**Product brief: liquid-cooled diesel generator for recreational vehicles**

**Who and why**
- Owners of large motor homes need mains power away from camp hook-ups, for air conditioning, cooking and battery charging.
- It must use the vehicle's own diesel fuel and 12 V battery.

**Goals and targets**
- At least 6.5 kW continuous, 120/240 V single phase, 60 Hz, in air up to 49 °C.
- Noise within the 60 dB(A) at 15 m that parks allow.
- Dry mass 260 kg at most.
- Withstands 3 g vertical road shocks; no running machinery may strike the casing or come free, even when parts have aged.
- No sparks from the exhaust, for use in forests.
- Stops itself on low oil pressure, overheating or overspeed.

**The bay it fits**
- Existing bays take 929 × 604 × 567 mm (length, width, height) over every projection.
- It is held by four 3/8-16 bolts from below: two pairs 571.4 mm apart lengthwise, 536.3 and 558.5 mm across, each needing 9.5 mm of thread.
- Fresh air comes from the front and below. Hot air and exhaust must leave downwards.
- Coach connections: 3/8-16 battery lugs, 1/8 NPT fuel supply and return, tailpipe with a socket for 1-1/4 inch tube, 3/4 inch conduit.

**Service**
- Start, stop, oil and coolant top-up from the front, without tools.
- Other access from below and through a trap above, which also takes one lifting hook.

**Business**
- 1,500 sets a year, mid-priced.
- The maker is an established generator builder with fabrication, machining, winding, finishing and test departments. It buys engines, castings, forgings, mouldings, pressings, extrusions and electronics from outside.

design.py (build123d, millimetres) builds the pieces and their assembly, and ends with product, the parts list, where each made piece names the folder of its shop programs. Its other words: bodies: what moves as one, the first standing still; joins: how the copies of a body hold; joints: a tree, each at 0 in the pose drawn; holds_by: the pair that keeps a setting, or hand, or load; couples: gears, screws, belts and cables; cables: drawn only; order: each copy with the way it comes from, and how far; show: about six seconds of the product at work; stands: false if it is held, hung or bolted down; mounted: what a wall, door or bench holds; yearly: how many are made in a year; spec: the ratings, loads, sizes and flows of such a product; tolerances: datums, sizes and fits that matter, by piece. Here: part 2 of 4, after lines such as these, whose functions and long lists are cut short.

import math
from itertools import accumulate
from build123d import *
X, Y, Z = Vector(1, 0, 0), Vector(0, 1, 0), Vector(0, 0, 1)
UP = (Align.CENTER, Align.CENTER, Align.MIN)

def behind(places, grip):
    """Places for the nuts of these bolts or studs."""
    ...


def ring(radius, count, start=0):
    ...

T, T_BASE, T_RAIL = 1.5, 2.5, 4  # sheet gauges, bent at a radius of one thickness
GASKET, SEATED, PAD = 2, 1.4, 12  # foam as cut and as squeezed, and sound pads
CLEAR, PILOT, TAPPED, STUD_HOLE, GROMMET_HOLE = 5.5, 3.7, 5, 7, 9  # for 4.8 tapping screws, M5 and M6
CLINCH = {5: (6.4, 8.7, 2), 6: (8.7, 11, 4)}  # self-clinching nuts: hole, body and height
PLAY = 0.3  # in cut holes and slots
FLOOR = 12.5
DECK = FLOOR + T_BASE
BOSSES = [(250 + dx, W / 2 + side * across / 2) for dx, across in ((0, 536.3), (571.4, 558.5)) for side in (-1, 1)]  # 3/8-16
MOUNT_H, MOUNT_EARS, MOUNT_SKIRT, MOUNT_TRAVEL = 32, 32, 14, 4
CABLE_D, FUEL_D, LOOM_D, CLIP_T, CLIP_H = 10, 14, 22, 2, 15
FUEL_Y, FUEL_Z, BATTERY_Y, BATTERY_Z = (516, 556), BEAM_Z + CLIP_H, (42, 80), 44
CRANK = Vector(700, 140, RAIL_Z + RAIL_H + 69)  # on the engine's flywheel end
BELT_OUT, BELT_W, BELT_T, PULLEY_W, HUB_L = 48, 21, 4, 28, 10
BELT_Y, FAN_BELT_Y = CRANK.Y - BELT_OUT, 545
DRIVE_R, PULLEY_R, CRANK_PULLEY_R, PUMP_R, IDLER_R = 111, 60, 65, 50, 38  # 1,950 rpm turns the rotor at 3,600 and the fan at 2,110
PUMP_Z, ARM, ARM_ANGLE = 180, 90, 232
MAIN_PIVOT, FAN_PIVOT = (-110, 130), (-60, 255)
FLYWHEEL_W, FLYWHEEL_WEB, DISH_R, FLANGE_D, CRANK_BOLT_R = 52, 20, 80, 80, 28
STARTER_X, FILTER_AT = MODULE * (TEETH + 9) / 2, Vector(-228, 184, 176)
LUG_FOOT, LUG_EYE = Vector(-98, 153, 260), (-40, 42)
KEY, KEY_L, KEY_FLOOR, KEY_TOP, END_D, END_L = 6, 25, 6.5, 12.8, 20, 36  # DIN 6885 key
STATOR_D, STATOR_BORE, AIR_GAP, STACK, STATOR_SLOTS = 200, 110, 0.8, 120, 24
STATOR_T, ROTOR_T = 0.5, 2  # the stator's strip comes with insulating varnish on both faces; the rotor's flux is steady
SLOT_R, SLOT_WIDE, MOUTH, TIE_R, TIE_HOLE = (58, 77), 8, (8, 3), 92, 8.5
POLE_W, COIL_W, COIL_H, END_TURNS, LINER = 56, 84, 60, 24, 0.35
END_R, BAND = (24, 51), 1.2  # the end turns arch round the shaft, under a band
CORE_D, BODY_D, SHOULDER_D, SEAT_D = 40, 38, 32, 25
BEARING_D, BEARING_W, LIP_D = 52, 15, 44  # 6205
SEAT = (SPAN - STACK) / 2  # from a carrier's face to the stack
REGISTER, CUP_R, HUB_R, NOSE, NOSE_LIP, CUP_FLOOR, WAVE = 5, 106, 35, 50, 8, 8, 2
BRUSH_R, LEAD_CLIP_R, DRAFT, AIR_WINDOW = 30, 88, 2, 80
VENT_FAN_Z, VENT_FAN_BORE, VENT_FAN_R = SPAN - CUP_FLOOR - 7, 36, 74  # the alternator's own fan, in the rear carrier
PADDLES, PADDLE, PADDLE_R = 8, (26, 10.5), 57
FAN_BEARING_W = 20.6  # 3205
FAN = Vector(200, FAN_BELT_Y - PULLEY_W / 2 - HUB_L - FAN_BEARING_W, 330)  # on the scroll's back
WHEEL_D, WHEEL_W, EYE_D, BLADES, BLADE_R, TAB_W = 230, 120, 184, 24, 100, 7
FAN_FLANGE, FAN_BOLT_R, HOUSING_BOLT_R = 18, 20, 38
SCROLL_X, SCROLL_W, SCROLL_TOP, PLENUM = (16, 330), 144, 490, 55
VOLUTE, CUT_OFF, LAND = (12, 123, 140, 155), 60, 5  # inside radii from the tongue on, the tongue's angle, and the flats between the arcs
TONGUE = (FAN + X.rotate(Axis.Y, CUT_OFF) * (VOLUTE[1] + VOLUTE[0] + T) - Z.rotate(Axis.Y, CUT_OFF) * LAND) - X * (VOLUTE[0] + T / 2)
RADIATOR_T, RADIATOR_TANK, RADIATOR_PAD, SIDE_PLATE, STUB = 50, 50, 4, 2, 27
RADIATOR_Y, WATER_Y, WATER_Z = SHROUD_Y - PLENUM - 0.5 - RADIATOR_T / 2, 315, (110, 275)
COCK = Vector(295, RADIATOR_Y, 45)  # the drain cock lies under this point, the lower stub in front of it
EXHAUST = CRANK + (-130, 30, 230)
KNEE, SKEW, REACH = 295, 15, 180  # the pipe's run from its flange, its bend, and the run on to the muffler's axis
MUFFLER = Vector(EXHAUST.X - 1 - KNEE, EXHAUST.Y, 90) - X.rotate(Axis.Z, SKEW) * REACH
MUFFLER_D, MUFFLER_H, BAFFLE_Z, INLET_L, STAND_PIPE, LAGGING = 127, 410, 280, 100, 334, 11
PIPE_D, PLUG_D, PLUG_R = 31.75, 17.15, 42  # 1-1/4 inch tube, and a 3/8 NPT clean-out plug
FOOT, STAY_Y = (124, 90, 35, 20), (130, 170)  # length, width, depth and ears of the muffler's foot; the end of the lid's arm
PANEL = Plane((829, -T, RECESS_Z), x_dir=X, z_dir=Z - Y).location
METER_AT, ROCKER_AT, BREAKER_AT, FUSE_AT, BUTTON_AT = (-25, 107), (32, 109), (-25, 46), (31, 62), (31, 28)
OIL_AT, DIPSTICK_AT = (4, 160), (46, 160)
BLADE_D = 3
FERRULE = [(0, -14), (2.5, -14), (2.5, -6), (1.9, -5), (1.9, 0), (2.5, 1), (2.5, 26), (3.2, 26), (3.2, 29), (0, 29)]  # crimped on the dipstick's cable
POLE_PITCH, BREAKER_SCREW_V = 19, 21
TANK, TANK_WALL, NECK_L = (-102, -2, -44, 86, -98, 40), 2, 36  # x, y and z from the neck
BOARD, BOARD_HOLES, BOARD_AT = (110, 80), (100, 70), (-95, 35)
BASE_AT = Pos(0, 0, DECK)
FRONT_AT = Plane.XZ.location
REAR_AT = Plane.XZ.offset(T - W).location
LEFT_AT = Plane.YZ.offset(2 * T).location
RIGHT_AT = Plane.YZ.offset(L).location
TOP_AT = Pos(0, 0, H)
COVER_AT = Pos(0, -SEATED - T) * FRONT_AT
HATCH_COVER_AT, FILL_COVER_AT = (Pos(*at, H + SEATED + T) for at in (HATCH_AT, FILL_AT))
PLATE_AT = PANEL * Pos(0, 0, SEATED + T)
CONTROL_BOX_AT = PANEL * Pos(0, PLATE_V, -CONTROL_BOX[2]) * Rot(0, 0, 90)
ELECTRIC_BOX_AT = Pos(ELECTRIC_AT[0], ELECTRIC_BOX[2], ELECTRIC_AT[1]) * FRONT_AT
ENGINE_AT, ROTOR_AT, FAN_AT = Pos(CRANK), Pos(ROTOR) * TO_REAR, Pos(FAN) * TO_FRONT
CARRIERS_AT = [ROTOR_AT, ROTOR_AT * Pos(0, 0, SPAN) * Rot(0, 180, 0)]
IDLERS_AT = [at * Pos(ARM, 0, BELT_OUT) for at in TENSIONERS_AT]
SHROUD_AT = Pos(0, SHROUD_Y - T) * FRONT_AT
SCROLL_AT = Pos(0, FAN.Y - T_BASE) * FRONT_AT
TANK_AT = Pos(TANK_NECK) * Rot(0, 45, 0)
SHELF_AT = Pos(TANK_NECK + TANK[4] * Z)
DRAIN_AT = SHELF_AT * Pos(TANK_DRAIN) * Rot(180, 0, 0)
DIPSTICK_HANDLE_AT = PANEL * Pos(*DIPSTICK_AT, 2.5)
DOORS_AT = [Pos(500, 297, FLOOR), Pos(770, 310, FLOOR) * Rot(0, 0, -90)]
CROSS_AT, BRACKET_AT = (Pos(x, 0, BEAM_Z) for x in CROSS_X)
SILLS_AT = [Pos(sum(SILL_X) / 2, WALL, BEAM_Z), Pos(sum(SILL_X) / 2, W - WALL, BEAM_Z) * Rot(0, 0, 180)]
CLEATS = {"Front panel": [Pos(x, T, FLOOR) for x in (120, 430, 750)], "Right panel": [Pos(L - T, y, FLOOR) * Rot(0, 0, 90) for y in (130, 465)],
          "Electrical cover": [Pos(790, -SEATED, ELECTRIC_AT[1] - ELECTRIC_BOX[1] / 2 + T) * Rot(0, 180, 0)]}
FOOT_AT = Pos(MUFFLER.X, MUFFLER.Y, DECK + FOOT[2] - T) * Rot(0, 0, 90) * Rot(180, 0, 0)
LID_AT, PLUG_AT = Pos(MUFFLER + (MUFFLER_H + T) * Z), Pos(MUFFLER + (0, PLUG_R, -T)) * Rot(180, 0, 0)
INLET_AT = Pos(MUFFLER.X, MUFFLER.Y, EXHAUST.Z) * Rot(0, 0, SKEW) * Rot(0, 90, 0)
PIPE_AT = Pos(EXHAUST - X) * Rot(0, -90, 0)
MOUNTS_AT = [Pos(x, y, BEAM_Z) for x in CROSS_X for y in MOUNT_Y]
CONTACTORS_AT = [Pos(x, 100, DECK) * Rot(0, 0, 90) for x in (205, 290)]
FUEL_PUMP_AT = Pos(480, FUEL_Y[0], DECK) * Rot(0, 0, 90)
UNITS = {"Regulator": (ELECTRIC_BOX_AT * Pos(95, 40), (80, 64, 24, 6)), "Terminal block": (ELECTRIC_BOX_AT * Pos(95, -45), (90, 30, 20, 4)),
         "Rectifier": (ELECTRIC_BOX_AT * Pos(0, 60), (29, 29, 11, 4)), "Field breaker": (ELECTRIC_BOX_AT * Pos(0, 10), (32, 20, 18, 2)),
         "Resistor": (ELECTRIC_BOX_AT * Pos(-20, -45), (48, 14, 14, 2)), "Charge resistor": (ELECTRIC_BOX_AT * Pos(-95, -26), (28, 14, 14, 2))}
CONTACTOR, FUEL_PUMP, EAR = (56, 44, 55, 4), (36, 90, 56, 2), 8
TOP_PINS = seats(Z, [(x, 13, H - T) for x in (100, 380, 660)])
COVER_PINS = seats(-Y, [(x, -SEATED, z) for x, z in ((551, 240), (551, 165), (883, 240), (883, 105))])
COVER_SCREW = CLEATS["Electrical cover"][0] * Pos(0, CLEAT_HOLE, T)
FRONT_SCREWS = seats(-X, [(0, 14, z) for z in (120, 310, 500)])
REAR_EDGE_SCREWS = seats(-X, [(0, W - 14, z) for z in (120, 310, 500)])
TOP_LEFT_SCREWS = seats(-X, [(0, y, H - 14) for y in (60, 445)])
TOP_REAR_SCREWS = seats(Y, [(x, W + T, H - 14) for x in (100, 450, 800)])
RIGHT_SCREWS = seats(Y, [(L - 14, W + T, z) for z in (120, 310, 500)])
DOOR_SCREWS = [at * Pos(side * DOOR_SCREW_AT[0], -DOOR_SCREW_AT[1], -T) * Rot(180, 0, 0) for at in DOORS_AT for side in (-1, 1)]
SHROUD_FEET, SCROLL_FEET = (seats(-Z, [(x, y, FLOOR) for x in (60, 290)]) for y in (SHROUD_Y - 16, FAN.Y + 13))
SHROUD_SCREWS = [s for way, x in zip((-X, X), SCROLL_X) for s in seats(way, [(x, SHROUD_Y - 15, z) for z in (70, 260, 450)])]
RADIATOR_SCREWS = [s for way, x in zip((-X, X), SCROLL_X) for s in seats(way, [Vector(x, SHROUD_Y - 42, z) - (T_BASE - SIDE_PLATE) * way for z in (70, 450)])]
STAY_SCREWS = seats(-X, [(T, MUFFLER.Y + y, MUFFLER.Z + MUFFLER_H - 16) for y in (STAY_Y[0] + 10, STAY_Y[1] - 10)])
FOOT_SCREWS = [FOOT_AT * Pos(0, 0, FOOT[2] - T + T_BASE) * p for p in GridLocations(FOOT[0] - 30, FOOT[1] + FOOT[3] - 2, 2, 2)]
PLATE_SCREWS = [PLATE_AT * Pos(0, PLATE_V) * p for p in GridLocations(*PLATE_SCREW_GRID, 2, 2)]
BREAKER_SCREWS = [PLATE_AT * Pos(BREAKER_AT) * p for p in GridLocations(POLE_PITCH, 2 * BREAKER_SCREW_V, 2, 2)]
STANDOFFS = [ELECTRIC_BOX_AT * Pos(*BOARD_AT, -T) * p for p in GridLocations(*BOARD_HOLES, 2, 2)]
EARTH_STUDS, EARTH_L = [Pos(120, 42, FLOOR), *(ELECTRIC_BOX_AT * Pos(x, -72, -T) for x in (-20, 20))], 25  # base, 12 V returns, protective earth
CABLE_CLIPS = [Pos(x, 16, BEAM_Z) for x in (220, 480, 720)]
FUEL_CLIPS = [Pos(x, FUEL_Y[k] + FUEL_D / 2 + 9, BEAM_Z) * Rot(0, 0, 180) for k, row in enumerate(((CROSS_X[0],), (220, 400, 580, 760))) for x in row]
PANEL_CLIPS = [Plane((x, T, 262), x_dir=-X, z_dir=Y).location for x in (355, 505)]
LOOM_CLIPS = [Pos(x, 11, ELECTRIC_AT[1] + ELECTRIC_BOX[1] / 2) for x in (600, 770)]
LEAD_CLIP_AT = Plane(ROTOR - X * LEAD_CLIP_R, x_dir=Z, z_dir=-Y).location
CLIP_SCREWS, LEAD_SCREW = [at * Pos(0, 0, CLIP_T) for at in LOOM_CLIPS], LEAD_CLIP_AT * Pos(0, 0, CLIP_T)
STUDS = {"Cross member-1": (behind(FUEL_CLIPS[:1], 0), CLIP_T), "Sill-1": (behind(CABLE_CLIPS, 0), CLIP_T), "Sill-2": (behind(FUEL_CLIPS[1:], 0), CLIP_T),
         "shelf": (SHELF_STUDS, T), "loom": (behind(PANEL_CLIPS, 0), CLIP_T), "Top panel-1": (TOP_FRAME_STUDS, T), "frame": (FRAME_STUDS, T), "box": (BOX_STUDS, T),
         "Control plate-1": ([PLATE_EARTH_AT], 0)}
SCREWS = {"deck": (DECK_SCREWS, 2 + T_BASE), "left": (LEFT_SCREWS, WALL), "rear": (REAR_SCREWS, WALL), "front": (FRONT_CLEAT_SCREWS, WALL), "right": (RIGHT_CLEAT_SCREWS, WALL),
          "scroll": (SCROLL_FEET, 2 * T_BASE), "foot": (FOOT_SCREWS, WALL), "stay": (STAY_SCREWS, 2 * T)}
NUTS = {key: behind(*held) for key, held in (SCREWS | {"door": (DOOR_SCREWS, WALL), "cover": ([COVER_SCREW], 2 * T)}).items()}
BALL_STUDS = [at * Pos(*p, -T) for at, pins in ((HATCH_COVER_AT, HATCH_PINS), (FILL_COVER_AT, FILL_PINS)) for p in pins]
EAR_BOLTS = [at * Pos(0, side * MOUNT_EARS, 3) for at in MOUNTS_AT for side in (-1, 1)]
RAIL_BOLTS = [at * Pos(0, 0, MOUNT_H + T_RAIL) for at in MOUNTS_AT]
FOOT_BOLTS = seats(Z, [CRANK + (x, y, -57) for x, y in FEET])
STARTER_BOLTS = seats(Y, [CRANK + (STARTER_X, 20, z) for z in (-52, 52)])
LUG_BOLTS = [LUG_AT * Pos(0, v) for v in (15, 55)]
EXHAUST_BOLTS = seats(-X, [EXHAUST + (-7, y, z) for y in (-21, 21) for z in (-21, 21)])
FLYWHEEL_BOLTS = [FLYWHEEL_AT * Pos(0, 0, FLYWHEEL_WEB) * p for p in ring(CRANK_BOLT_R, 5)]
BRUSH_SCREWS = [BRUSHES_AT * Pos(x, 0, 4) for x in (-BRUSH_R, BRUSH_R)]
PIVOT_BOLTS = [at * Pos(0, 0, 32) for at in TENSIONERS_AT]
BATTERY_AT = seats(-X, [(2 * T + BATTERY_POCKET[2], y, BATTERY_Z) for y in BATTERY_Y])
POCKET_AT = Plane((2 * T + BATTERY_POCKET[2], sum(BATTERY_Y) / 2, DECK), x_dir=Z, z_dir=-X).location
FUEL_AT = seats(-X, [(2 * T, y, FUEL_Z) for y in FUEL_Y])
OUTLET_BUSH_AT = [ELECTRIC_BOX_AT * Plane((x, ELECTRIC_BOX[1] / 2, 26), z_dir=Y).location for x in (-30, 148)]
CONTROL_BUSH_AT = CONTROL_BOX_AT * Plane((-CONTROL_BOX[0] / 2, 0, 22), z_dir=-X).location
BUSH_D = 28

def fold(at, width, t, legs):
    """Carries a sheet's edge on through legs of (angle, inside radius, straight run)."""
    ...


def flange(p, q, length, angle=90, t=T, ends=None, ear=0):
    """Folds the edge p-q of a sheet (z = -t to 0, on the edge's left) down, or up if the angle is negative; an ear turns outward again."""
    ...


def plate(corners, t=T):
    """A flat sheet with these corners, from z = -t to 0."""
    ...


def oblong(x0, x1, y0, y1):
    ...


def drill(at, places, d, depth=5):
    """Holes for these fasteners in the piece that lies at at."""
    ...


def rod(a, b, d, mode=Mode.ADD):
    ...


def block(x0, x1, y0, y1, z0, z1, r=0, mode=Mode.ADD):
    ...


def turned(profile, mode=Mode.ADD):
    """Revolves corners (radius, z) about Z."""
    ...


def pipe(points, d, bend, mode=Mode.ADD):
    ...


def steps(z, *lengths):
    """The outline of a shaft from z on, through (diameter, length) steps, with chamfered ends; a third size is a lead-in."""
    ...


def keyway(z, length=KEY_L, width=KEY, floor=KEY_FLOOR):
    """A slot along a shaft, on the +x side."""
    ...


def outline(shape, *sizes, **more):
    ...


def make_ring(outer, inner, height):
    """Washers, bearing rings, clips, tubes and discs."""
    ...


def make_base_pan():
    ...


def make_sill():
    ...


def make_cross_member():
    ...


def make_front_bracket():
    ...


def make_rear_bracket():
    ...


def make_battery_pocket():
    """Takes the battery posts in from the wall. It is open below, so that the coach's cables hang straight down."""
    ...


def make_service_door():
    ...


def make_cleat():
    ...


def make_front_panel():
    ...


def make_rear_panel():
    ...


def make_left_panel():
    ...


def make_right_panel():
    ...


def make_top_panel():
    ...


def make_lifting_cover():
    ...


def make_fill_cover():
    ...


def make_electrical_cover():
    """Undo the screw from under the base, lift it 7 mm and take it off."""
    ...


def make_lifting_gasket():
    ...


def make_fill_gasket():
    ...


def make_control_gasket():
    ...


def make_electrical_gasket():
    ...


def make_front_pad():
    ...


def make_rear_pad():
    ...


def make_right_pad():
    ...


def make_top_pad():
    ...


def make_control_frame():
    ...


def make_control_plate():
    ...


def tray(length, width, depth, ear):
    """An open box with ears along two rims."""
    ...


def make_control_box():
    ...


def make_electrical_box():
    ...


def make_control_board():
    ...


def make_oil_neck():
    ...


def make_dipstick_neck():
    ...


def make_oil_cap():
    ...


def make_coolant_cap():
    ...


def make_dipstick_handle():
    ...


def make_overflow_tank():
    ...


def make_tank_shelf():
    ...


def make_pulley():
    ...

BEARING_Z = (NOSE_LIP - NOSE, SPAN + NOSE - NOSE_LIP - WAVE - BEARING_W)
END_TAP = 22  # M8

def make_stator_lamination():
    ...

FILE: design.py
def make_rotor_lamination():
    with BuildPart() as p:
        with BuildSketch():
            Circle(STATOR_BORE / 2 - AIR_GAP)
            Rectangle(COIL_W, STATOR_BORE, mode=Mode.INTERSECT)
            with GridLocations(COIL_W, 0, 2, 1):
                RectangleRounded(COIL_W - POLE_W, COIL_H, 1, mode=Mode.SUBTRACT)
            Circle(CORE_D / 2, mode=Mode.SUBTRACT)
        extrude(amount=ROTOR_T)
    return p.part


def end_turns(more=0):
    """The outline of both coils' ends, which passes through the stator's bore."""
    with BuildSketch() as s:
        Circle(END_R[1] + more)
        Rectangle(COIL_W - 1 + 2 * more, COIL_W + 2 * more, mode=Mode.INTERSECT)
    return s.sketch

def make_rotor_winding():
    """One of the two field coils, varnished solid: 375 mm2 along the pole, and 430 mm2 where it passes the shaft."""
    with BuildPart() as p:
        for side in (-1, 1):
            block(*sorted((side * (POLE_W / 2 + LINER), side * (COIL_W - 1) / 2)), 0.5, COIL_H / 2 - 1, 0, STACK)
        for z in (-END_TURNS, STACK):
            with BuildSketch(Plane.XY.offset(z)):
                add(end_turns())
                Circle(END_R[0], mode=Mode.SUBTRACT)
                Polygon(*oblong(-COIL_W, COIL_W, 0.5, COIL_W), align=None, mode=Mode.INTERSECT)
            extrude(amount=END_TURNS, dir=Z)
    return p.part


def make_rotor_band():
    """Holds both coils against their spin."""
    with BuildPart() as p:
        extrude(end_turns(BAND) - end_turns(), END_TURNS - 2, dir=Z)
    return p.part


def make_alternator_fan():
    """Its lanced paddles draw air along the rotor and throw it past the end winding, out of the carrier's windows."""
    long, high = PADDLE
    with BuildPart() as p:
        with BuildSketch():
            Circle(VENT_FAN_R)
            with PolarLocations(PADDLE_R, PADDLES):
                Rectangle(*PADDLE, mode=Mode.SUBTRACT)
            Circle(VENT_FAN_BORE / 2, mode=Mode.SUBTRACT)
        extrude(amount=T_BASE)
        with PolarLocations(PADDLE_R, PADDLES):
            block(-long / 2, long / 2, -(high + T_BASE) / 2, (T_BASE - high) / 2, 0, T_BASE / 2 + high)
    return p.part


LEAN = math.tan(math.radians(DRAFT))


def carrier_outside(stock):
    rim = SEAT + REGISTER + stock
    return [(0, -NOSE - stock), (HUB_R + stock, -NOSE - stock), (HUB_R + stock + NOSE * LEAN, -stock), (CUP_R - rim * LEAN, -stock), (CUP_R + stock * LEAN, rim)]


def air_windows():
    """Four windows between the carrier's legs lay the end winding open to the air."""
    half, low, high = AIR_WINDOW / 2, CUP_FLOOR + 4, SEAT + 2 * REGISTER
    with BuildSketch(Plane.YZ.offset(80)) as s:
        Polygon((-half, low), (half, low), (half + 3, high), (-half - 3, high), align=None)
        chamfer(s.vertices().group_by(Axis.Y)[0], 8)
    return [at * Solid.extrude(s.sketch.face(), X * 35) for at in ring(0, 4)]


def carrier_casting(stock=0):
    """The bearing carrier as cast, with stock on the faces that are machined."""
    rim = SEAT + REGISTER + stock
    with BuildPart() as p:
        turned([*carrier_outside(stock), (0, rim)])
        with BuildSketch(Plane.YX.offset(-SEAT - 2 * REGISTER)) as hollow:
            Circle(98)
            with PolarLocations(TIE_R, 4, 45):
                Circle(9, mode=Mode.SUBTRACT)  # bosses for the through bolts
            fillet(hollow.vertices().filter_by(lambda v: abs(v.X * v.Y) > 1), 6)
        extrude(amount=SEAT + 2 * REGISTER - CUP_FLOOR, taper=DRAFT, mode=Mode.SUBTRACT)
        fillet(p.edges().filter_by_position(Axis.Z, CUP_FLOOR - 0.1, CUP_FLOOR + 0.1), 3)
        with Locations((0, 0, -stock)), PolarLocations(64, 8, 22.5):
            Cone(15 - stock * LEAN, 15 + CUP_FLOOR * LEAN, CUP_FLOOR + stock, align=UP, mode=Mode.SUBTRACT)  # vents
        add(air_windows(), mode=Mode.SUBTRACT)
        turned([(0, -NOSE - stock), (20, -NOSE - stock), (22.5, CUP_FLOOR), (0, CUP_FLOOR)], Mode.SUBTRACT)
    return p.part


CARRIER_BORE = [(STATOR_D / 2 + 0.05, SEAT + REGISTER), (STATOR_D / 2 + 0.05, SEAT), (BEARING_D / 2 + 1, SEAT), (BEARING_D / 2 + 1, BEARING_Z[0] + 21),
                (BEARING_D / 2, BEARING_Z[0] + 19), (BEARING_D / 2, BEARING_Z[0]), (LIP_D / 2, BEARING_Z[0]), (LIP_D / 2, -NOSE)]


def make_bearing_carrier():
    with BuildPart() as p:
        add(carrier_casting())
        turned([(HUB_R, -NOSE), (HUB_R + 5, -NOSE), (HUB_R + 5, 0), (HUB_R, 0)], Mode.SUBTRACT)
        turned([(0, SEAT + REGISTER), *CARRIER_BORE, (0, -NOSE)], Mode.SUBTRACT)
        with PolarLocations(TIE_R, 4, 45):
            Hole(TIE_HOLE / 2)
        drill(CARRIERS_AT[1], BRUSH_SCREWS, 4, 12)  # tapped M4
        drill(CARRIERS_AT[0], [LEAD_SCREW], TAPPED, CLIP_T + CUP_FLOOR)
    return p.part


# ---- Cooling
def make_scroll_back():
    a, b, c, d = corners = oblong(*SCROLL_X, DECK, SCROLL_TOP)
    with BuildPart() as p:
        plate(corners, T_BASE)
        for edge, ends in (((b, c), (5.5, 0)), ((d, a), (0, 5.5))):
            flange(*edge, T_BASE + SCROLL_W + 25, -90, T_BASE, ends)
        flange(a, b, 26, 90, T_BASE)
        with Locations((FAN.X, FAN.Z)):
            Hole(LIP_D / 2)
            with PolarLocations(HOUSING_BOLT_R, 4):
                Hole(CLINCH[6][0] / 2)
        drill(SCROLL_AT, SHROUD_SCREWS, CLEAR)
        drill(SCROLL_AT, SCROLL_FEET, CLINCH[5][0], 6)
    return p.part

def make_scroll_wrap():
    """The volute: up the duct, round the tongue, about the wheel in three growing arcs, and down again."""
    runs = (TONGUE.Z - DECK, LAND, LAND, LAND, FAN.Z - DECK + LAND + VOLUTE[2] - VOLUTE[3])
    with BuildPart() as p:
        fold(Plane((0, 0, 0), x_dir=Y, z_dir=Z).location, SCROLL_W, T, zip((0, CUT_OFF, -CUT_OFF, -90, -90), (0, *VOLUTE), runs))
    return p.part


def make_shroud():
    a, b, c, d = corners = oblong(SCROLL_X[0] + T_BASE, SCROLL_X[1] - T_BASE, DECK, SCROLL_TOP)
    with BuildPart() as p:
        plate(corners)
        for edge in ((a, b), (b, c), (c, d), (d, a)):
            flange(*edge, PLENUM, -90)
        with Locations((FAN.X, FAN.Z)):
            Hole(EYE_D / 2 - 3)  # the air shoots past the gap at the wheel's ring
        drill(SHROUD_AT, SHROUD_SCREWS + SHROUD_FEET + RADIATOR_SCREWS, PILOT)
    return p.part


def make_radiator_pad():
    with BuildPart() as p:
        plate(oblong(SCROLL_X[0] + 5, SCROLL_X[1] - 5, -RADIATOR_T / 2, RADIATOR_T / 2), RADIATOR_PAD)
        with Locations((COCK.X, 0)):
            Hole(16)
    return p.part


def make_wheel_plate(bore, t, bolts=0):
    with BuildPart() as p:
        with BuildSketch():
            Circle(WHEEL_D / 2)
            Circle(bore / 2, mode=Mode.SUBTRACT)
            with PolarLocations(BLADE_R, BLADES):
                Rectangle(TAB_W + PLAY, T + PLAY, mode=Mode.SUBTRACT)
            if bolts:
                with PolarLocations(FAN_BOLT_R, bolts):
                    Circle(3.3, mode=Mode.SUBTRACT)
        extrude(amount=t)
    return p.part


def make_fan_disc():
    return make_wheel_plate(END_D + PLAY, T_BASE, 3)


def make_fan_ring():
    return make_wheel_plate(EYE_D, T)


def make_fan_blade():
    """Curved forward, with a tab at each end."""
    with BuildPart() as p:
        plate(oblong(-7, 8, 0, WHEEL_W))
        plate(oblong(-TAB_W / 2, TAB_W / 2, -T_BASE, WHEEL_W + T_BASE))
        flange((8, 0), (8, WHEEL_W), 9, 50, ends=(0, 0))
    return p.part


FAN_SHAFT = steps(-FAN_BEARING_W - END_L, (END_D - 0.03, END_L + 0.5), (SEAT_D + 0.01, FAN_BEARING_W - 0.5), (SHOULDER_D, FAN_FLANGE - 8), (56, 8), (END_D, 3))
HOUSING = [(BEARING_D / 2 + 0.5, 0), (47, 0), (47, 8), (31, 8), (31, FAN_BEARING_W + 4), (LIP_D / 2, FAN_BEARING_W + 4),
           (LIP_D / 2, FAN_BEARING_W), (BEARING_D / 2 - 0.01, FAN_BEARING_W), (BEARING_D / 2 - 0.01, 0.5)]  # N7, for hot air


def make_fan_shaft():
    with BuildPart() as p:
        turned(FAN_SHAFT)
        rod((0, 0, FAN_SHAFT[0][1]), (0, 0, FAN_SHAFT[0][1] + END_TAP), 8, Mode.SUBTRACT)
        keyway(FAN_SHAFT[0][1] + END_L / 2)
        with PolarLocations(FAN_BOLT_R, 3):
            Hole(3)  # tapped M6
    return p.part


def make_fan_housing():
    with BuildPart() as p:
        turned(HOUSING)
        with PolarLocations(HOUSING_BOLT_R, 4):
            Hole(3.3)
    return p.part

# ---- Exhaust
def make_muffler_shell():
    with BuildPart() as p:
        Cylinder(MUFFLER_D / 2, MUFFLER_H, align=UP)
        Hole(MUFFLER_D / 2 - T)
        rod((0, 0, EXHAUST.Z - MUFFLER.Z), (MUFFLER_D, 0, EXHAUST.Z - MUFFLER.Z), PIPE_D + PLAY, Mode.SUBTRACT)
    return p.part


def make_muffler_top():
    """The lid. Its long arm steadies the muffler from the left panel, and bends as the muffler grows with heat."""
    wall, (near, far) = 2 * T - MUFFLER.X, STAY_Y
    with BuildPart() as p:
        with BuildSketch():
            Circle(MUFFLER_D / 2 + 3)
            Polygon((wall, near), (wall + 10, near), (-45, 25), (10, 45), (wall + 30, far), (wall, far), align=None)
        extrude(amount=-T, dir=Z)
        flange((wall, far), (wall, near), 28, ends=(0, 0))
        drill(LID_AT, STAY_SCREWS, CLINCH[5][0])
    return p.part


def make_muffler_bottom():
    with BuildPart() as p:
        add(make_ring(MUFFLER_D + 6, PIPE_D + PLAY, T))
        with Locations((0, PLUG_R)):
            Hole(7)  # soot comes out here
    return p.part


def make_muffler_baffle():
    """Gas shoots down through three holes and turns back into the stand pipe; sparks fly on, into the trap below."""
    with BuildPart() as p:
        Cylinder((MUFFLER_D - PLAY) / 2 - T, T, align=UP)
        with PolarLocations(40, 3, 60):
            Hole(15)
    return p.part


def make_muffler_foot():
    """A hood over the pan's opening: the tailpipe is clamped inside it, and its ears stay cool."""
    with BuildPart() as p:
        tray(*FOOT)
        drill(FOOT_AT, [Pos(MUFFLER)], PIPE_D + PLAY, 50)
        drill(FOOT_AT, [Pos(PLUG_AT.position)], 24, 50)
        drill(FOOT_AT, FOOT_SCREWS, CLINCH[5][0])
    return p.part


def make_muffler_inlet():
    return make_ring(PIPE_D, PIPE_D - 2 * T, INLET_L)


def make_stand_pipe():
    """The coach's tailpipe slips 45 mm over its lower end, and takes a 1-1/4 inch saddle clamp"""
    return make_ring(PIPE_D, PIPE_D - 2 * T, STAND_PIPE)


ENGINE_TERMINALS = {"glow": (65, 150, 275), "solenoid": (118, 260, 190), "oil": (65, 230, 275), "heat": (-85, 315, 300), "earth": (-115, 40, -57)}
DIPSTICK_TUBE = [Vector(x, 202, z) for x, z in ((175, 65), (175, 10), (-40, -110))]  # down into the sump
SPILL, SPILL_WAY = Vector(105, 70, 325), -(Y + Z).normalized()  # the coolant filler's overflow stub slopes down


def make_engine():
    with BuildPart() as p:
        block(-95, 95, 8, 330, -69, 195, 8)  # block
        block(-85, 85, 55, 285, -145, -69, 20)  # sump
        block(-80, 80, 15, 325, 195, 275, 10)  # head
        block(-60, 50, 25, 315, 275, 335, 18)  # rocker cover
        block(-90, 90, 330, 357, -57, 140, 8)  # timing case
        block(-95, 180, 0, 10, -66, 66)  # flywheel plate
        block(-135, -60, 0, 15, 105, 155)  # tensioner pads
        block(FAN_PIVOT[0] - 30, FAN_PIVOT[0] + 30, 330, 357, FAN_PIVOT[1] - 30, FAN_PIVOT[1] + 30)
        block(-110, -59, LUG_FOOT.Y, LUG_FOOT.Y + 23, 260, 330)  # lifting pad
        for y in (8, 300):
            block(-125, 125, y, y + 38, -69, -57)  # feet
        rod((0, 325, PUMP_Z), (0, 385, PUMP_Z), 70)  # water pump
        rod((0, 385, PUMP_Z), (0, 419, PUMP_Z), 16)
        block(-100, -20, 290, 340, 250, 300, 5)  # thermostat
        for z in WATER_Z:
            rod((-130, WATER_Y, z), (-80, WATER_Y, z), 28)
        rod((45, 70, 295), (105, 70, 295), 20)  # coolant filler, pressure cap and overflow
        rod((105, 70, 281), (105, 70, 346), 28)
        rod((105, 70, 346), (105, 70, 358), 44)
        rod(SPILL, SPILL + 45 * SPILL_WAY, 8)
        rod((-105, 20, 230), (-105, 268, 230), 44)  # exhaust manifold
        block(-130, -110, 0, 60, 200, 260)
        for y in (80, 165, 250):
            rod((-105, y, 230), (-75, y, 230), 32)
            rod((60, y, 255), (92, y + 25, 262), 16)  # injectors
        pipe([(-90, FILTER_AT.Y, 140), (FILTER_AT.X, FILTER_AT.Y, 140), FILTER_AT + 2 * Z], 42, 35)  # intake
        rod(FILTER_AT, FILTER_AT + 28 * Z, 44)
        pipe([(90, 110, 105), (133, 110, 105), (133, 110, 170)], 24, 25)  # oil filler
        pipe(DIPSTICK_TUBE, 14, 30)
        pipe(DIPSTICK_TUBE, 8, 30, Mode.SUBTRACT)
        add(Solid.make_cone(6.6, 4, 8, Plane(DIPSTICK_TUBE[0], z_dir=-Z)), mode=Mode.SUBTRACT)  # a lead-in for the dipstick
        rod((90, 252, 0), (160, 252, 0), 76)  # oil filter
        block(90, 142, 245, 320, 110, 190, 6)  # injection pump and fuel filter
        for z in (135, 175):
            rod((130, 320, z), (130, 342, z), 8)
        for at in ENGINE_TERMINALS.values():
            rod(at, Vector(at) + 10 * Z, 6)
        rod((0, 0, 0), (0, 357, 0), 50.1, Mode.SUBTRACT)
        rod((STARTER_X, 0, 0), (STARTER_X, 10, 0), 40, Mode.SUBTRACT)
        rod((-130, 30, 230), (-95, 30, 230), 30, Mode.SUBTRACT)
        drill(ENGINE_AT, FOOT_BOLTS, 11, 12)
        drill(ENGINE_AT, STARTER_BOLTS + LUG_BOLTS, 10, 22)
        drill(ENGINE_AT, PIVOT_BOLTS, 10, 49)
        drill(ENGINE_AT, EXHAUST_BOLTS, 8, 19)
    return p.part


def make_crankshaft():
    belt = FAN_BELT_Y - CRANK.Y
    with BuildPart() as p:
        rod((0, -15, 0), (0, -0.1, 0), FLANGE_D)
        rod((0, -1, 0), (0, belt, 0), 50)
        rod((0, 357.1, 0), (0, belt, 0), 60)
        rod((0, belt - PULLEY_W / 2, 0), (0, belt + PULLEY_W / 2, 0), 2 * CRANK_PULLEY_R)
        drill(ENGINE_AT, FLYWHEEL_BOLTS, 10, 29)
    return p.part


def make_starter():
    with BuildPart() as p:
        with BuildSketch():
            SlotOverall(130, 28, rotation=90)
            Circle(38)
            with GridLocations(0, 104, 1, 2):
                Circle(5.5, mode=Mode.SUBTRACT)
        extrude(amount=10)
        turned([(0, -17), (13.5, -17), (13.5, -10), (19.9, -10), (19.9, 0), (38, 0), (38, 140), (30, 150), (0, 150)])  # the pinion is drawn back
        rod((0, 0, 150), (0, 0, 162), 8)
    return p.part


def make_tensioner():
    with BuildPart() as p:
        Cylinder(28, 32, align=UP)  # spring drum
        with BuildSketch(Plane.XY.offset(24)):
            SlotCenterPoint((ARM / 2, 0), (ARM, 0), 28)
        extrude(amount=8)
        Hole(5.25)
        rod((ARM, 0, 32), (ARM, 0, BELT_OUT + PULLEY_W / 2 + 0.1), 17)
        rod((ARM, 0, 32), (ARM, 0, BELT_OUT - PULLEY_W / 2 - 0.1), 24)
        rod((ARM, 0, BELT_OUT + PULLEY_W / 2 + 0.1), (ARM, 0, BELT_OUT + PULLEY_W / 2 + 4), 24)
    return p.part


def make_belt(*wheels):
    """A belt anticlockwise round wheels (centre, radius); a negative radius runs on its back. Its ribs are left off"""
    def loop(out):
        circles = [(Vector(c.X, c.Z), r + out if r > 0 else r - BELT_T + out) for c, r in wheels]
        runs = []
        for (a, ra), (b, rb) in zip(circles, circles[1:] + circles[:1]):
            normal = (b - a).normalized().rotate(Axis.Z, -math.degrees(math.acos((ra - rb) / (b - a).length)))
            runs.append(Edge.make_line(a + normal * ra, b + normal * rb))
        arcs = [Edge.make_tangent_arc(a @ 1, a % 1, b @ 0) for a, b in zip(runs, runs[1:] + runs[:1])]
        return Wire(runs + arcs)

    with BuildPart() as p:
        extrude(Face(loop(BELT_T), [loop(0)]), BELT_W / 2, both=True)
    return p.part


def make_hose(points, d, bore, bend):
    with BuildPart() as p:
        pipe(points, d, bend)
        pipe(points, bore, bend, Mode.SUBTRACT)
    return p.part


def make_mount():
    """A steel bell hooks under the rim of the foot: it stops the power unit every way, and keeps it if the rubber tears."""
    with BuildPart() as p:
        with BuildSketch():
            SlotCenterToCenter(2 * MOUNT_EARS, 24, rotation=90)
            Circle(24)
            with GridLocations(0, 2 * MOUNT_EARS, 1, 2):
                Circle(4.5, mode=Mode.SUBTRACT)
        extrude(amount=3)
        turned([(0, 3), (15, 3), (15, MOUNT_SKIRT), (22, MOUNT_SKIRT), (22, MOUNT_H - 4), (18, MOUNT_H), (4, MOUNT_H), (4, MOUNT_H - 15), (0, MOUNT_H - 15)])
    return p.part


def make_radiator():
    """Down-flow, with a tank at top and bottom; its side plates reach back over the shroud."""
    x0, x1, half, low = SCROLL_X[0] + T_BASE, SCROLL_X[1] - T_BASE, RADIATOR_T / 2, DECK + RADIATOR_PAD
    with BuildPart() as p:
        block(x0, x1, -half, half, low, SCROLL_TOP)
        with Locations([((x0 + x1) / 2 + 20 * k, 0, (low + SCROLL_TOP) / 2) for k in range(-7, 8)]):
            Box(12, RADIATOR_T, SCROLL_TOP - low - 2 * RADIATOR_TANK, mode=Mode.SUBTRACT)
        for x in (x0 - SIDE_PLATE, x1):
            block(x, x + SIDE_PLATE, -half, half + 26, low, SCROLL_TOP)
        rod((x1, 0, CRANK.Z + WATER_Z[1]), (x1 + SIDE_PLATE + STUB, 0, CRANK.Z + WATER_Z[1]), 28)
        rod((COCK.X, 0, COCK.Z), (COCK.X, -half - STUB, COCK.Z), 28)
        rod((COCK.X, 0, low), (COCK.X, 0, 9), 12)  # drain cock
        block(COCK.X - 10, COCK.X + 10, -1.5, 1.5, 2, 9)
        drill(Pos(0, RADIATOR_Y), RADIATOR_SCREWS, CLEAR)
    return p.part


def make_exhaust_flange(thickness):
    with BuildPart() as p:
        Box(60, 60, thickness, align=UP)
        with GridLocations(42, 42, 2, 2):
            Hole(4.5)
        Hole(PIPE_D / 2)
    return p.part


def exhaust_line(start, short):
    """The pipe's centre line, from start behind its flange to short of the muffler's axis."""
    return [Z * start, Z * KNEE, Z * KNEE + Z.rotate(Axis.X, SKEW) * (REACH - short)]


BELLOWS, SLEEVE = (90, 270), (35, 114)
SLEEVE_CLIPS = [PIPE_AT * Pos(0, 0, SLEEVE[0] + 8), INLET_AT * Pos(0, 0, SLEEVE[1] + 8)]


def make_exhaust_pipe():
    with BuildPart() as p:
        add(make_exhaust_flange(6))
        pipe(exhaust_line(0, 90), 35, 60)
        turned([(22 if k % 2 else 17, z) for k, z in enumerate(range(BELLOWS[0], BELLOWS[1] + 1, 6))])
        pipe(exhaust_line(0, 90), PIPE_D, 60, Mode.SUBTRACT)
    return p.part


def make_exhaust_sleeve():
    with BuildPart() as p:
        add(make_hose(exhaust_line(*SLEEVE), 62, 35, 60))
        rod(Z * BELLOWS[0], Z * BELLOWS[1], 44.4, Mode.SUBTRACT)
    return p.part


def make_muffler_jacket():
    r, top = MUFFLER_D / 2, MUFFLER_H + T
    with BuildPart() as p:
        turned([(r, 0), (r + LAGGING, 0), (r + LAGGING, top + LAGGING), (0, top + LAGGING), (0, top), (r, top)])
        add(Pos(0, 0, top) * make_muffler_top(), mode=Mode.SUBTRACT)
        drill(Pos(MUFFLER), [INLET_AT * Pos(0, 0, MUFFLER_D)], PIPE_D + 2, MUFFLER_D)
    return p.part


def make_plug():
    with BuildPart() as p:
        rod((0, 0, 0), (0, 0, -10), PLUG_D)
        Box(11, 11, 9, align=UP)
    return p.part


def make_air_filter():
    """It lifts off its stub and goes sideways to the lifting hatch."""
    with BuildPart() as p:
        turned([(22, 0), (26, 0), (26, 26), (42, 30), (42, 135), (37, 140), (0, 140), (0, 28), (22, 28)])
    return p.part


def make_slip_rings():
    with BuildPart() as p:
        turned([(END_D / 2, 0), (16, 0), *((r, z + h) for z in (2, 16) for r, h in ((16, 0), (18, 0), (18, 10), (16, 10))), (16, 28), (END_D / 2, 28)])
    return p.part


def make_brush_holder():
    with BuildPart() as p:
        block(-BRUSH_R - 6, BRUSH_R + 6, -6, 34, 0, 4, 3)
        Hole(20)
        with GridLocations(2 * BRUSH_R, 0, 2, 1):
            Hole(2.25)
        block(-8, 8, 21, 34, 4, 34)
        for z in (12, 26):
            block(-3, 3, 18, 21, z - 3, z + 3)  # sprung carbon brushes
            rod((0, 34, z), (0, 40, z), 4)
    return p.part


def terminals(length, width, height, count):
    return [Vector((k - (count - 1) / 2) * length / count, 0, height + 6) for k in range(count)]


def make_unit(length, width, height, count):
    """An electric unit with two ears and a row of terminals."""
    with BuildPart() as p:
        with BuildSketch():
            SlotCenterToCenter(length + 2 * EAR, 12)
            with GridLocations(length + 2 * EAR, 0, 2, 1):
                Circle(CLEAR / 2, mode=Mode.SUBTRACT)
        extrude(amount=2)
        block(-length / 2, length / 2, -width / 2, width / 2, 0, height, min(length, width) / 5)
        for at in terminals(length, width, height, count):
            rod(at - 6 * Z, at, 5)
    return p.part


def make_fuel_pump():
    with BuildPart() as p:
        add(make_unit(*FUEL_PUMP))
        rod((0, -68, FUEL_Z - DECK), (0, 68, FUEL_Z - DECK), 8)
    return p.part


def make_bulkhead(inner_d, inner_l, outer_d, outer_l, collar=3):
    """A battery stud or fuel fitting: a hexagon outside, M16 x 1.5 through the wall, and an end on each side."""
    with BuildPart() as p:
        with BuildSketch():
            RegularPolygon(11, 6, major_radius=False)
        extrude(amount=collar)
        rod((0, 0, 0), (0, 0, -13), 16)
        rod((0, 0, 0), (0, 0, -inner_l), inner_d)
        rod((0, 0, 0), (0, 0, outer_l), outer_d)
    return p.part


def make_battery_stud():
    """An insulating collar keeps the lug off the pocket's back; 16 mm of 3/8-16 take lug, lock washer and nut."""
    return make_bulkhead(9.525, 28, 9.525, 22, 6)


def make_fuel_fitting():
    with BuildPart() as p:
        add(make_bulkhead(8, 34, 14, 10))
        rod((0, 0, 2), (0, 0, 10), 10.29, Mode.SUBTRACT)  # 1/8 NPT
        Hole(2.5)
    return p.part


def make_bush(hole, bore, flange_d, proud, lip=0.7):
    """A grommet in a sheet that lies from z = -T to 0."""
    with BuildPart() as p:
        turned([(bore / 2, proud), (flange_d / 2, proud), (flange_d / 2, 0), (hole / 2, 0), (hole / 2, -T), (hole / 2 + lip, -T), (hole / 2 - 0.5, -T - 3), (bore / 2, -T - 3)])
    return p.part


def make_ball_stud():
    with BuildPart() as p:
        turned([(0, 0), (2.5, 0), (2.5, -6), (2.7, -7), (2.7, -8), (1.5, -11), (0, -11)])
    return p.part


def make_keyhole_pin():
    grip = SEATED + T
    with BuildPart() as p:
        turned([(0, 0.03), (3.5, 0.03), (3.5, -1), (2, -1), (2, -grip), (3, -grip), (4, -grip - 0.6), (4, -grip - 1.5), (0, -grip - 1.5)])
    return p.part


def make_clip(d, width):
    with BuildPart() as p:
        add(make_ring(d + 1.2, d, width))
        block(-d / 8, d / 8, d / 2 + 0.3, d * 0.6, 1, width - 1)
    return p.part


def clip_eye(d):
    return Vector(0, d / 2 + 9, CLIP_H)


def make_cable_clip(d, hole):
    with BuildPart() as p:
        block(-6, 6, -6, clip_eye(d).Y, 0, CLIP_T)
        Hole(hole / 2)
        block(-6, 6, clip_eye(d).Y - CLIP_T, clip_eye(d).Y, 0, CLIP_H)
        rod(clip_eye(d) - 6 * X, clip_eye(d) + 6 * X, d + 2.8)
        rod(clip_eye(d) - 6 * X, clip_eye(d) + 6 * X, d, Mode.SUBTRACT)
    return p.part


def make_drain_barb():
    with BuildPart() as p:
        turned([(2.5, 7), (4.6, 7), (5.7, 2.4), (5.1, 2.4), (5.1, 0), (8, 0), (8, -3), (4, -3), (4, -22), (2.5, -22)])
    return p.part


def snap_body(length, width, depth, pins):
    """The body of a panel instrument, with a barb at each end and blades behind."""
    block(-length / 2, length / 2, -width / 2, width / 2, -depth, 0)
    with BuildSketch(Plane.XZ) as barbs:
        Polygon((-length / 2 - 0.7, -T), (-length / 2, -8), (length / 2, -8), (length / 2 + 0.7, -T), align=None)
    extrude(barbs.sketch, 4, both=True)
    for x in pins:
        block(x - 0.4, x + 0.4, -3, 3, -depth - 8, -depth)


def make_hour_meter():
    with BuildPart() as p:
        with BuildSketch():
            Polygon((-22, -16), (22, -16), (27, 0), (22, 16), (-22, 16), (-27, 0), align=None)
        extrude(amount=4)
        block(-18, 18, -12.5, 12.5, 4, 6, 2)
        block(-14, 14, -8.5, 8.5, 4.5, 6, 1, Mode.SUBTRACT)  # window
        snap_body(36.8, 23.8, 35, (-8, 8))
    return p.part


def make_rocker_body():
    with BuildPart() as p:
        block(-22, 22, -12.5, 12.5, 0, 1.5, 1)
        snap_body(36.8, 20.8, 25, (-10, 0, 10))
        block(-17.3, 17.3, -9.1, 9.1, -6, 1.5, mode=Mode.SUBTRACT)
    return p.part


def make_rocker():
    with BuildPart() as p:
        with BuildSketch(Plane.XZ):
            Polygon((-16, -3.2), (0, -6), (16, -3.2), (16, 3.5), (0, 2), (-16, 3.5), align=None)
        extrude(amount=9, both=True)
    return p.part

THROW = 25  # the breaker's toggle, to each side


def make_breaker_body():
    with BuildPart() as p:
        block(-POLE_PITCH, POLE_PITCH, -25.4, 25.4, -42, -T)
        for x in (-POLE_PITCH / 2, POLE_PITCH / 2):
            rod((x, 0, -T), (x, 0, 4), 15)
            with BuildSketch(Plane.YZ.offset(x)):
                Polygon((-2, -7), (2, -7), (7, 4), (-7, 4), align=None)
            extrude(amount=2.6, both=True, mode=Mode.SUBTRACT)
            for y in (-15, 15):
                rod((x, y, -42), (x, y, -50), 5)
        drill(PLATE_AT * Pos(BREAKER_AT), BREAKER_SCREWS, 3, 8)
    return p.part


def make_breaker_toggle():
    with BuildPart() as p:
        for x in (-POLE_PITCH / 2, POLE_PITCH / 2):
            block(x - 2.5, x + 2.5, -1.5, 1.5, -1, 17)
        rod((-13, 0, 17), (13, 0, 17), 6)  # tie bar
    return p.part


def make_fuse_holder():
    with BuildPart() as p:
        turned([(0, -42), (2, -42), (2, -34), (5, -34), (5, -12), (6, -12), (6, 0), (8.8, 0), (8.8, 2), (7.5, 2), (7.5, 8), (6.5, 9), (0, 9)])
    return p.part


def make_button_body():
    with BuildPart() as p:
        turned([(0, -30), (9, -30), (9, -T), (6, -T), (6, 7), (4.05, 7), (4.05, 1), (0, 1)])
        for x in (-4, 4):
            block(x - 0.4, x + 0.4, -3, 3, -38, -30)
    return p.part


def make_button():
    with BuildPart() as p:
        Cylinder(4, 8, align=UP)
        fillet(p.edges().sort_by(Axis.Z)[-1], 1)
    return p.part


def make_key():
    with BuildPart() as p:
        with BuildSketch(Plane.YZ.offset(KEY_FLOOR)):
            SlotOverall(KEY_L, KEY, rotation=90)
        extrude(amount=KEY)
    return p.part


# ---- Standard fasteners
def make_screw(d, length, head_d, head_h):
    with BuildPart() as p:
        turned([(0, -length), (d / 2, -length), (d / 2, 0), (head_d / 2, 0), (head_d / 2, head_h / 2), (head_d / 3, head_h), (0, head_h)])
    return p.part


FLATS = {6: 10, 8: 13, 10: 16, 12: 18, 16: 24}


def hexagon(d, height, flats=0):
    extrude(outline(RegularPolygon, (flats or FLATS[d]) / 2, 6, major_radius=False), height)


def make_bolt(d, length):
    with BuildPart() as p:
        hexagon(d, 0.65 * d)
        rod((0, 0, 0), (0, 0, -length), d)
    return p.part


def make_thumb_screw():
    with BuildPart() as p:
        turned([(0, -10), (2.5, -10), (2.5, 0), (5, 0), (5, 4), (9, 4), (9, 10), (0, 10)])
    return p.part


def make_flange_bolt():
    with BuildPart() as p:
        hexagon(8, 8)
        turned([(0, -16), (4, -16), (4, 0), (8.5, 0), (8.5, 1.2), (6.5, 2), (0, 2)])
    return p.part


def make_nut(d, height, flats=0):
    with BuildPart() as p:
        hexagon(d, height, flats)
        Hole(d / 2)
    return p.part


def make_clinch_nut(d):
    hole, body, height = CLINCH[d]
    with BuildPart() as p:
        turned([(d / 2, -0.9), (hole / 2, -0.9), (hole / 2, 0), (body / 2, 0), (body / 2, height), (d / 2, height)])
    return p.part


def make_weld_stud():
    with BuildPart() as p:
        rod((0, 0, 0.03), (0, 0, -16), 6)
    return p.part


# ---- Hoses: centre line, outside, bore and bend radius (three diameters or more, unless moulded to shape)
def down_slope(at, y):
    """Points on the axis of a neck in the control frame: where its hose starts, and where that reaches y."""
    start = (PANEL * Pos(*at, -15)).position
    return [start, start + (Y - Z) * (y - start.Y)]


def to_engine(y, z):
    """A coolant hose's way from y, past the air filter, to its stub on the engine."""
    return [(398, y, CRANK.Z + z), (398, CRANK.Y + WATER_Y, CRANK.Z + z), CRANK + (-103, WATER_Y, z)]


DRAIN = DRAIN_AT.position + (0, 0, 0.9)

HOSES = {
    "Top hose": ([(SCROLL_X[1] + 1.5, RADIATOR_Y, CRANK.Z + WATER_Z[1]), *to_engine(RADIATOR_Y, WATER_Z[1])], 36, 28, 40),
    "Bottom hose": ([COCK - Y * (RADIATOR_T / 2 + 2), (COCK.X, 180, COCK.Z), (COCK.X, 180, CRANK.Z + WATER_Z[0]), *to_engine(180, WATER_Z[0])], 36, 28, 40),
    "Oil fill hose": ([*down_slope(OIL_AT, CRANK.Y + 110), CRANK + (133, 110, 145)], 31, 24, 45),
    "Dipstick hose": ([*down_slope(DIPSTICK_AT, CRANK.Y + DIPSTICK_TUBE[0].Y), CRANK + DIPSTICK_TUBE[0] - 20 * Z], 19, 14, 80),
    "Overflow hose": ([DRAIN - 5 * Z, DRAIN - 63 * Z, (CRANK.X + SPILL.X, 133, DRAIN.Z - 63), *(CRANK + SPILL + k * SPILL_WAY for k in (82, 28))], 13, 8, 40),
    "Fuel inlet hose": ([(19, FUEL_Y[0], FUEL_Z), (432, FUEL_Y[0], FUEL_Z)], FUEL_D, 8, 0),
    "Fuel feed hose": ([(528, FUEL_Y[0], FUEL_Z), (830, FUEL_Y[0], FUEL_Z), (830, 540, CRANK.Z + 135), CRANK + (130, 324, 135)], FUEL_D, 8, 50),
    "Fuel return hose": ([(19, FUEL_Y[1], FUEL_Z), (830, FUEL_Y[1], FUEL_Z), (830, FUEL_Y[1], CRANK.Z + 175), CRANK + (130, 324, 175)], FUEL_D, 8, 50),
}
DIPSTICK_BLADE = [DIPSTICK_HANDLE_AT.position, HOSES["Dipstick hose"][0][1], *(CRANK + p for p in DIPSTICK_TUBE[1:])]


def clips(name):
    """Places for the clips at both ends of a hose."""
    points = [Vector(p) for p in HOSES[name][0]]
    return [Plane(a, z_dir=b - a).location * Pos(0, 0, 3) for a, b in (points[:2], points[:-3:-1])]


def make_dipstick_blade():
    with BuildPart() as p:
        pipe(DIPSTICK_BLADE, BLADE_D, 32)
        with Locations(DIPSTICK_HANDLE_AT):
            turned(FERRULE)
    return p.part


if __name__ == "__main__":
    screw, screw5, stud, nut, bolt8 = make_screw(4.8, 13, 9.1, 4), make_screw(5, 10, 9.5, 3.7), make_weld_stud(), make_nut(6, 7), make_bolt(8, 16)
    stator_plate, rotor_plate, blade = make_stator_lamination(), make_rotor_lamination(), make_fan_blade()
    carrier, pulley, door, sill, cleat, mount = make_bearing_carrier(), make_pulley(), make_service_door(), make_sill(), make_cleat(), make_mount()
    tensioner, contactor, clinch_nut = make_tensioner(), make_unit(*CONTACTOR), make_clinch_nut(5)
    stack, core = ([ROTOR_AT * Pos(0, 0, SEAT + k * t) for k in range(round(STACK / t))] for t in (STATOR_T, ROTOR_T))
    nuts = [at for held in STUDS.values() for at in behind(*held)] + [at * Pos(0, 0, t) for at, t in zip(EARTH_STUDS, (T_BASE, T, T))]
    main_idler, fan_idler = (at.position for at in IDLERS_AT)
    assembly = Compound(children=[
        BASE_AT * make_base_pan(),  # Base pan-1
        *[at * sill for at in SILLS_AT],  # Sill
        CROSS_AT * make_cross_member(),  # Cross member-1
        BRACKET_AT * make_front_bracket(),  # Front bracket-1
        BRACKET_AT * make_rear_bracket(),  # Rear bracket-1
        POCKET_AT * make_battery_pocket(),  # Battery pocket-1
        *[at * make_nut(8, 6.5, 14) for at in behind(EAR_BOLTS, 3 + T_RAIL)],  # Weld nut
        *[at * clinch_nut for places in NUTS.values() for at in places],  # Clinch nut
        *[at * Solid.make_cylinder(3, EARTH_L) for at in EARTH_STUDS],  # Earth stud
        *[at * make_cable_clip(CABLE_D, STUD_HOLE) for at in CABLE_CLIPS],  # Cable clip
        *[at * make_cable_clip(FUEL_D, STUD_HOLE) for at in FUEL_CLIPS],  # Hose support
        *[at * make_cable_clip(LOOM_D, STUD_HOLE) for at in PANEL_CLIPS],  # Panel clip
        *[at * make_cable_clip(LOOM_D, CLEAR) for at in (*LOOM_CLIPS, LEAD_CLIP_AT)],  # Loom clip
        LEAD_SCREW * screw5,  # Clip screw, thread lock-1
        *[Pos(at) * make_ring(25, 9.525, FLOOR) for at in BOSSES],  # Mounting boss
        *[at * door for at in DOORS_AT],  # Service door
        *[at * make_thumb_screw() for at in DOOR_SCREWS],  # Door screw
        *[at * mount for at in MOUNTS_AT],  # Vibration mount
        *[at * bolt8 for at in EAR_BOLTS + RAIL_BOLTS],  # Mount bolt, thread lock
        *[at * contactor for at in CONTACTORS_AT],  # Contactor
        FUEL_PUMP_AT * make_fuel_pump(),  # Fuel pump-1
        *[at * screw5 for places, _ in SCREWS.values() for at in places],  # Base screw, thread lock
        *[at * make_battery_stud() for at in BATTERY_AT],  # Battery stud
        *[at * make_fuel_fitting() for at in FUEL_AT],  # Fuel fitting
        *[at * make_nut(16, 8) for at in behind(BATTERY_AT, T) + behind(FUEL_AT, T_BASE)],  # Bulkhead nut
        FRONT_AT * make_front_panel(),  # Front panel-1
        REAR_AT * make_rear_panel(),  # Rear panel-1
        LEFT_AT * make_left_panel(),  # Left panel-1
        RIGHT_AT * make_right_panel(),  # Right panel-1
        TOP_AT * make_top_panel(),  # Top panel-1
        *[at * cleat for places in CLEATS.values() for at in places],  # Cleat
        FRONT_AT * Pos(0, 0, -T) * make_front_pad(),  # Front pad-1
        REAR_AT * Pos(0, 0, PAD) * make_rear_pad(),  # Rear pad-1
        RIGHT_AT * Pos(0, 0, -T) * make_right_pad(),  # Right pad-1
        TOP_AT * Pos(0, 0, -T) * make_top_pad(),  # Top pad-1
        HATCH_COVER_AT * make_lifting_cover(),  # Lifting cover-1
        HATCH_COVER_AT * Pos(0, 0, -T) * make_lifting_gasket(),  # Lifting gasket-1
        FILL_COVER_AT * make_fill_cover(),  # Fill cover-1
        FILL_COVER_AT * Pos(0, 0, -T) * make_fill_gasket(),  # Fill gasket-1
        COVER_AT * make_electrical_cover(),  # Electrical cover-1
        COVER_AT * Pos(0, 0, -T) * make_electrical_gasket(),  # Electrical gasket-1
        *[at * make_keyhole_pin() for at in COVER_PINS],  # Cover pin
        COVER_SCREW * make_screw(5, 10, 8.5, 5),  # Cover screw, thread lock-1
        *[at * make_ball_stud() for at in BALL_STUDS + TOP_PINS],  # Ball stud
        *[at * Pos(0, 0, -SEATED) * make_bush(GROMMET_HOLE, 5, 13, SEATED, 1.1) for at in BALL_STUDS + TOP_PINS],  # Cover grommet
        *[at * stud for places, _ in STUDS.values() for at in places],  # Weld stud
        *[at * nut for at in nuts],  # Lock nut
        *[at * screw for at in FRONT_SCREWS + REAR_EDGE_SCREWS + TOP_LEFT_SCREWS],  # Left screw
        *[at * screw for at in TOP_REAR_SCREWS + RIGHT_SCREWS],  # Rear screw
        PANEL * make_control_frame(),  # Control frame-1
        PLATE_AT * make_control_plate(),  # Control plate-1
        PLATE_AT * Pos(0, 0, -T) * make_control_gasket(),  # Control gasket-1
        CONTROL_BOX_AT * make_control_box(),  # Control box-1
        *[at * screw for at in PLATE_SCREWS],  # Plate screw
        PLATE_AT * Pos(METER_AT) * make_hour_meter(),  # Hour meter-1
        PLATE_AT * Pos(ROCKER_AT) * make_rocker_body(),  # Start switch-1
        PLATE_AT * Pos(ROCKER_AT) * make_rocker(),  # Start rocker-1
        PLATE_AT * Pos(BREAKER_AT) * make_breaker_body(),  # Main breaker-1
        PLATE_AT * Pos(*BREAKER_AT, -5) * Rot(-THROW, 0, 0) * make_breaker_toggle(),  # Breaker toggle-1
        *[at * make_screw(3, 6, 5.6, 2.4) for at in BREAKER_SCREWS],  # Breaker screw
        PLATE_AT * Pos(FUSE_AT) * make_fuse_holder(),  # Fuse holder-1
        PLATE_AT * Pos(BUTTON_AT) * make_button_body(),  # Preheat switch-1
        PLATE_AT * Pos(*BUTTON_AT, 4) * make_button(),  # Preheat button-1
        *[at * make_nut(12, 6) for at in (*behind([PLATE_AT * Pos(FUSE_AT)], T), PLATE_AT * Pos(BUTTON_AT))],  # Panel nut
        PANEL * Pos(OIL_AT) * make_oil_neck(),  # Oil neck-1
        PANEL * Pos(*OIL_AT, 16) * make_oil_cap(),  # Oil cap-1
        PANEL * Pos(DIPSTICK_AT) * make_dipstick_neck(),  # Dipstick neck-1
        DIPSTICK_HANDLE_AT * make_dipstick_handle(),  # Dipstick handle-1
        make_dipstick_blade(),  # Dipstick blade-1
        SHELF_AT * make_tank_shelf(),  # Tank shelf-1
        TANK_AT * make_overflow_tank(),  # Overflow tank-1
        TANK_AT * Pos(0, 0, NECK_L) * make_coolant_cap(),  # Coolant cap-1
        Pos(DRAIN) * make_drain_barb(),  # Tank barb-1
        ELECTRIC_BOX_AT * make_electrical_box(),  # Electrical box-1
        *[at * make_bush(BUSH_D, 23, 32, 2) for at in (*OUTLET_BUSH_AT, CONTROL_BUSH_AT)],  # Wire grommet
        ELECTRIC_BOX_AT * Pos(*BOARD_AT, 8 - T) * make_control_board(),  # Control board-1
        *[at * make_ring(4.2, 3, 8) for at in STANDOFFS],  # Standoff
        *[at * Pos(0, 0, 9.6) * make_screw(3, 6, 5.6, 2.4) for at in STANDOFFS],  # Board screw, thread lock
        UNITS["Regulator"][0] * make_unit(*UNITS["Regulator"][1]),  # Regulator-1
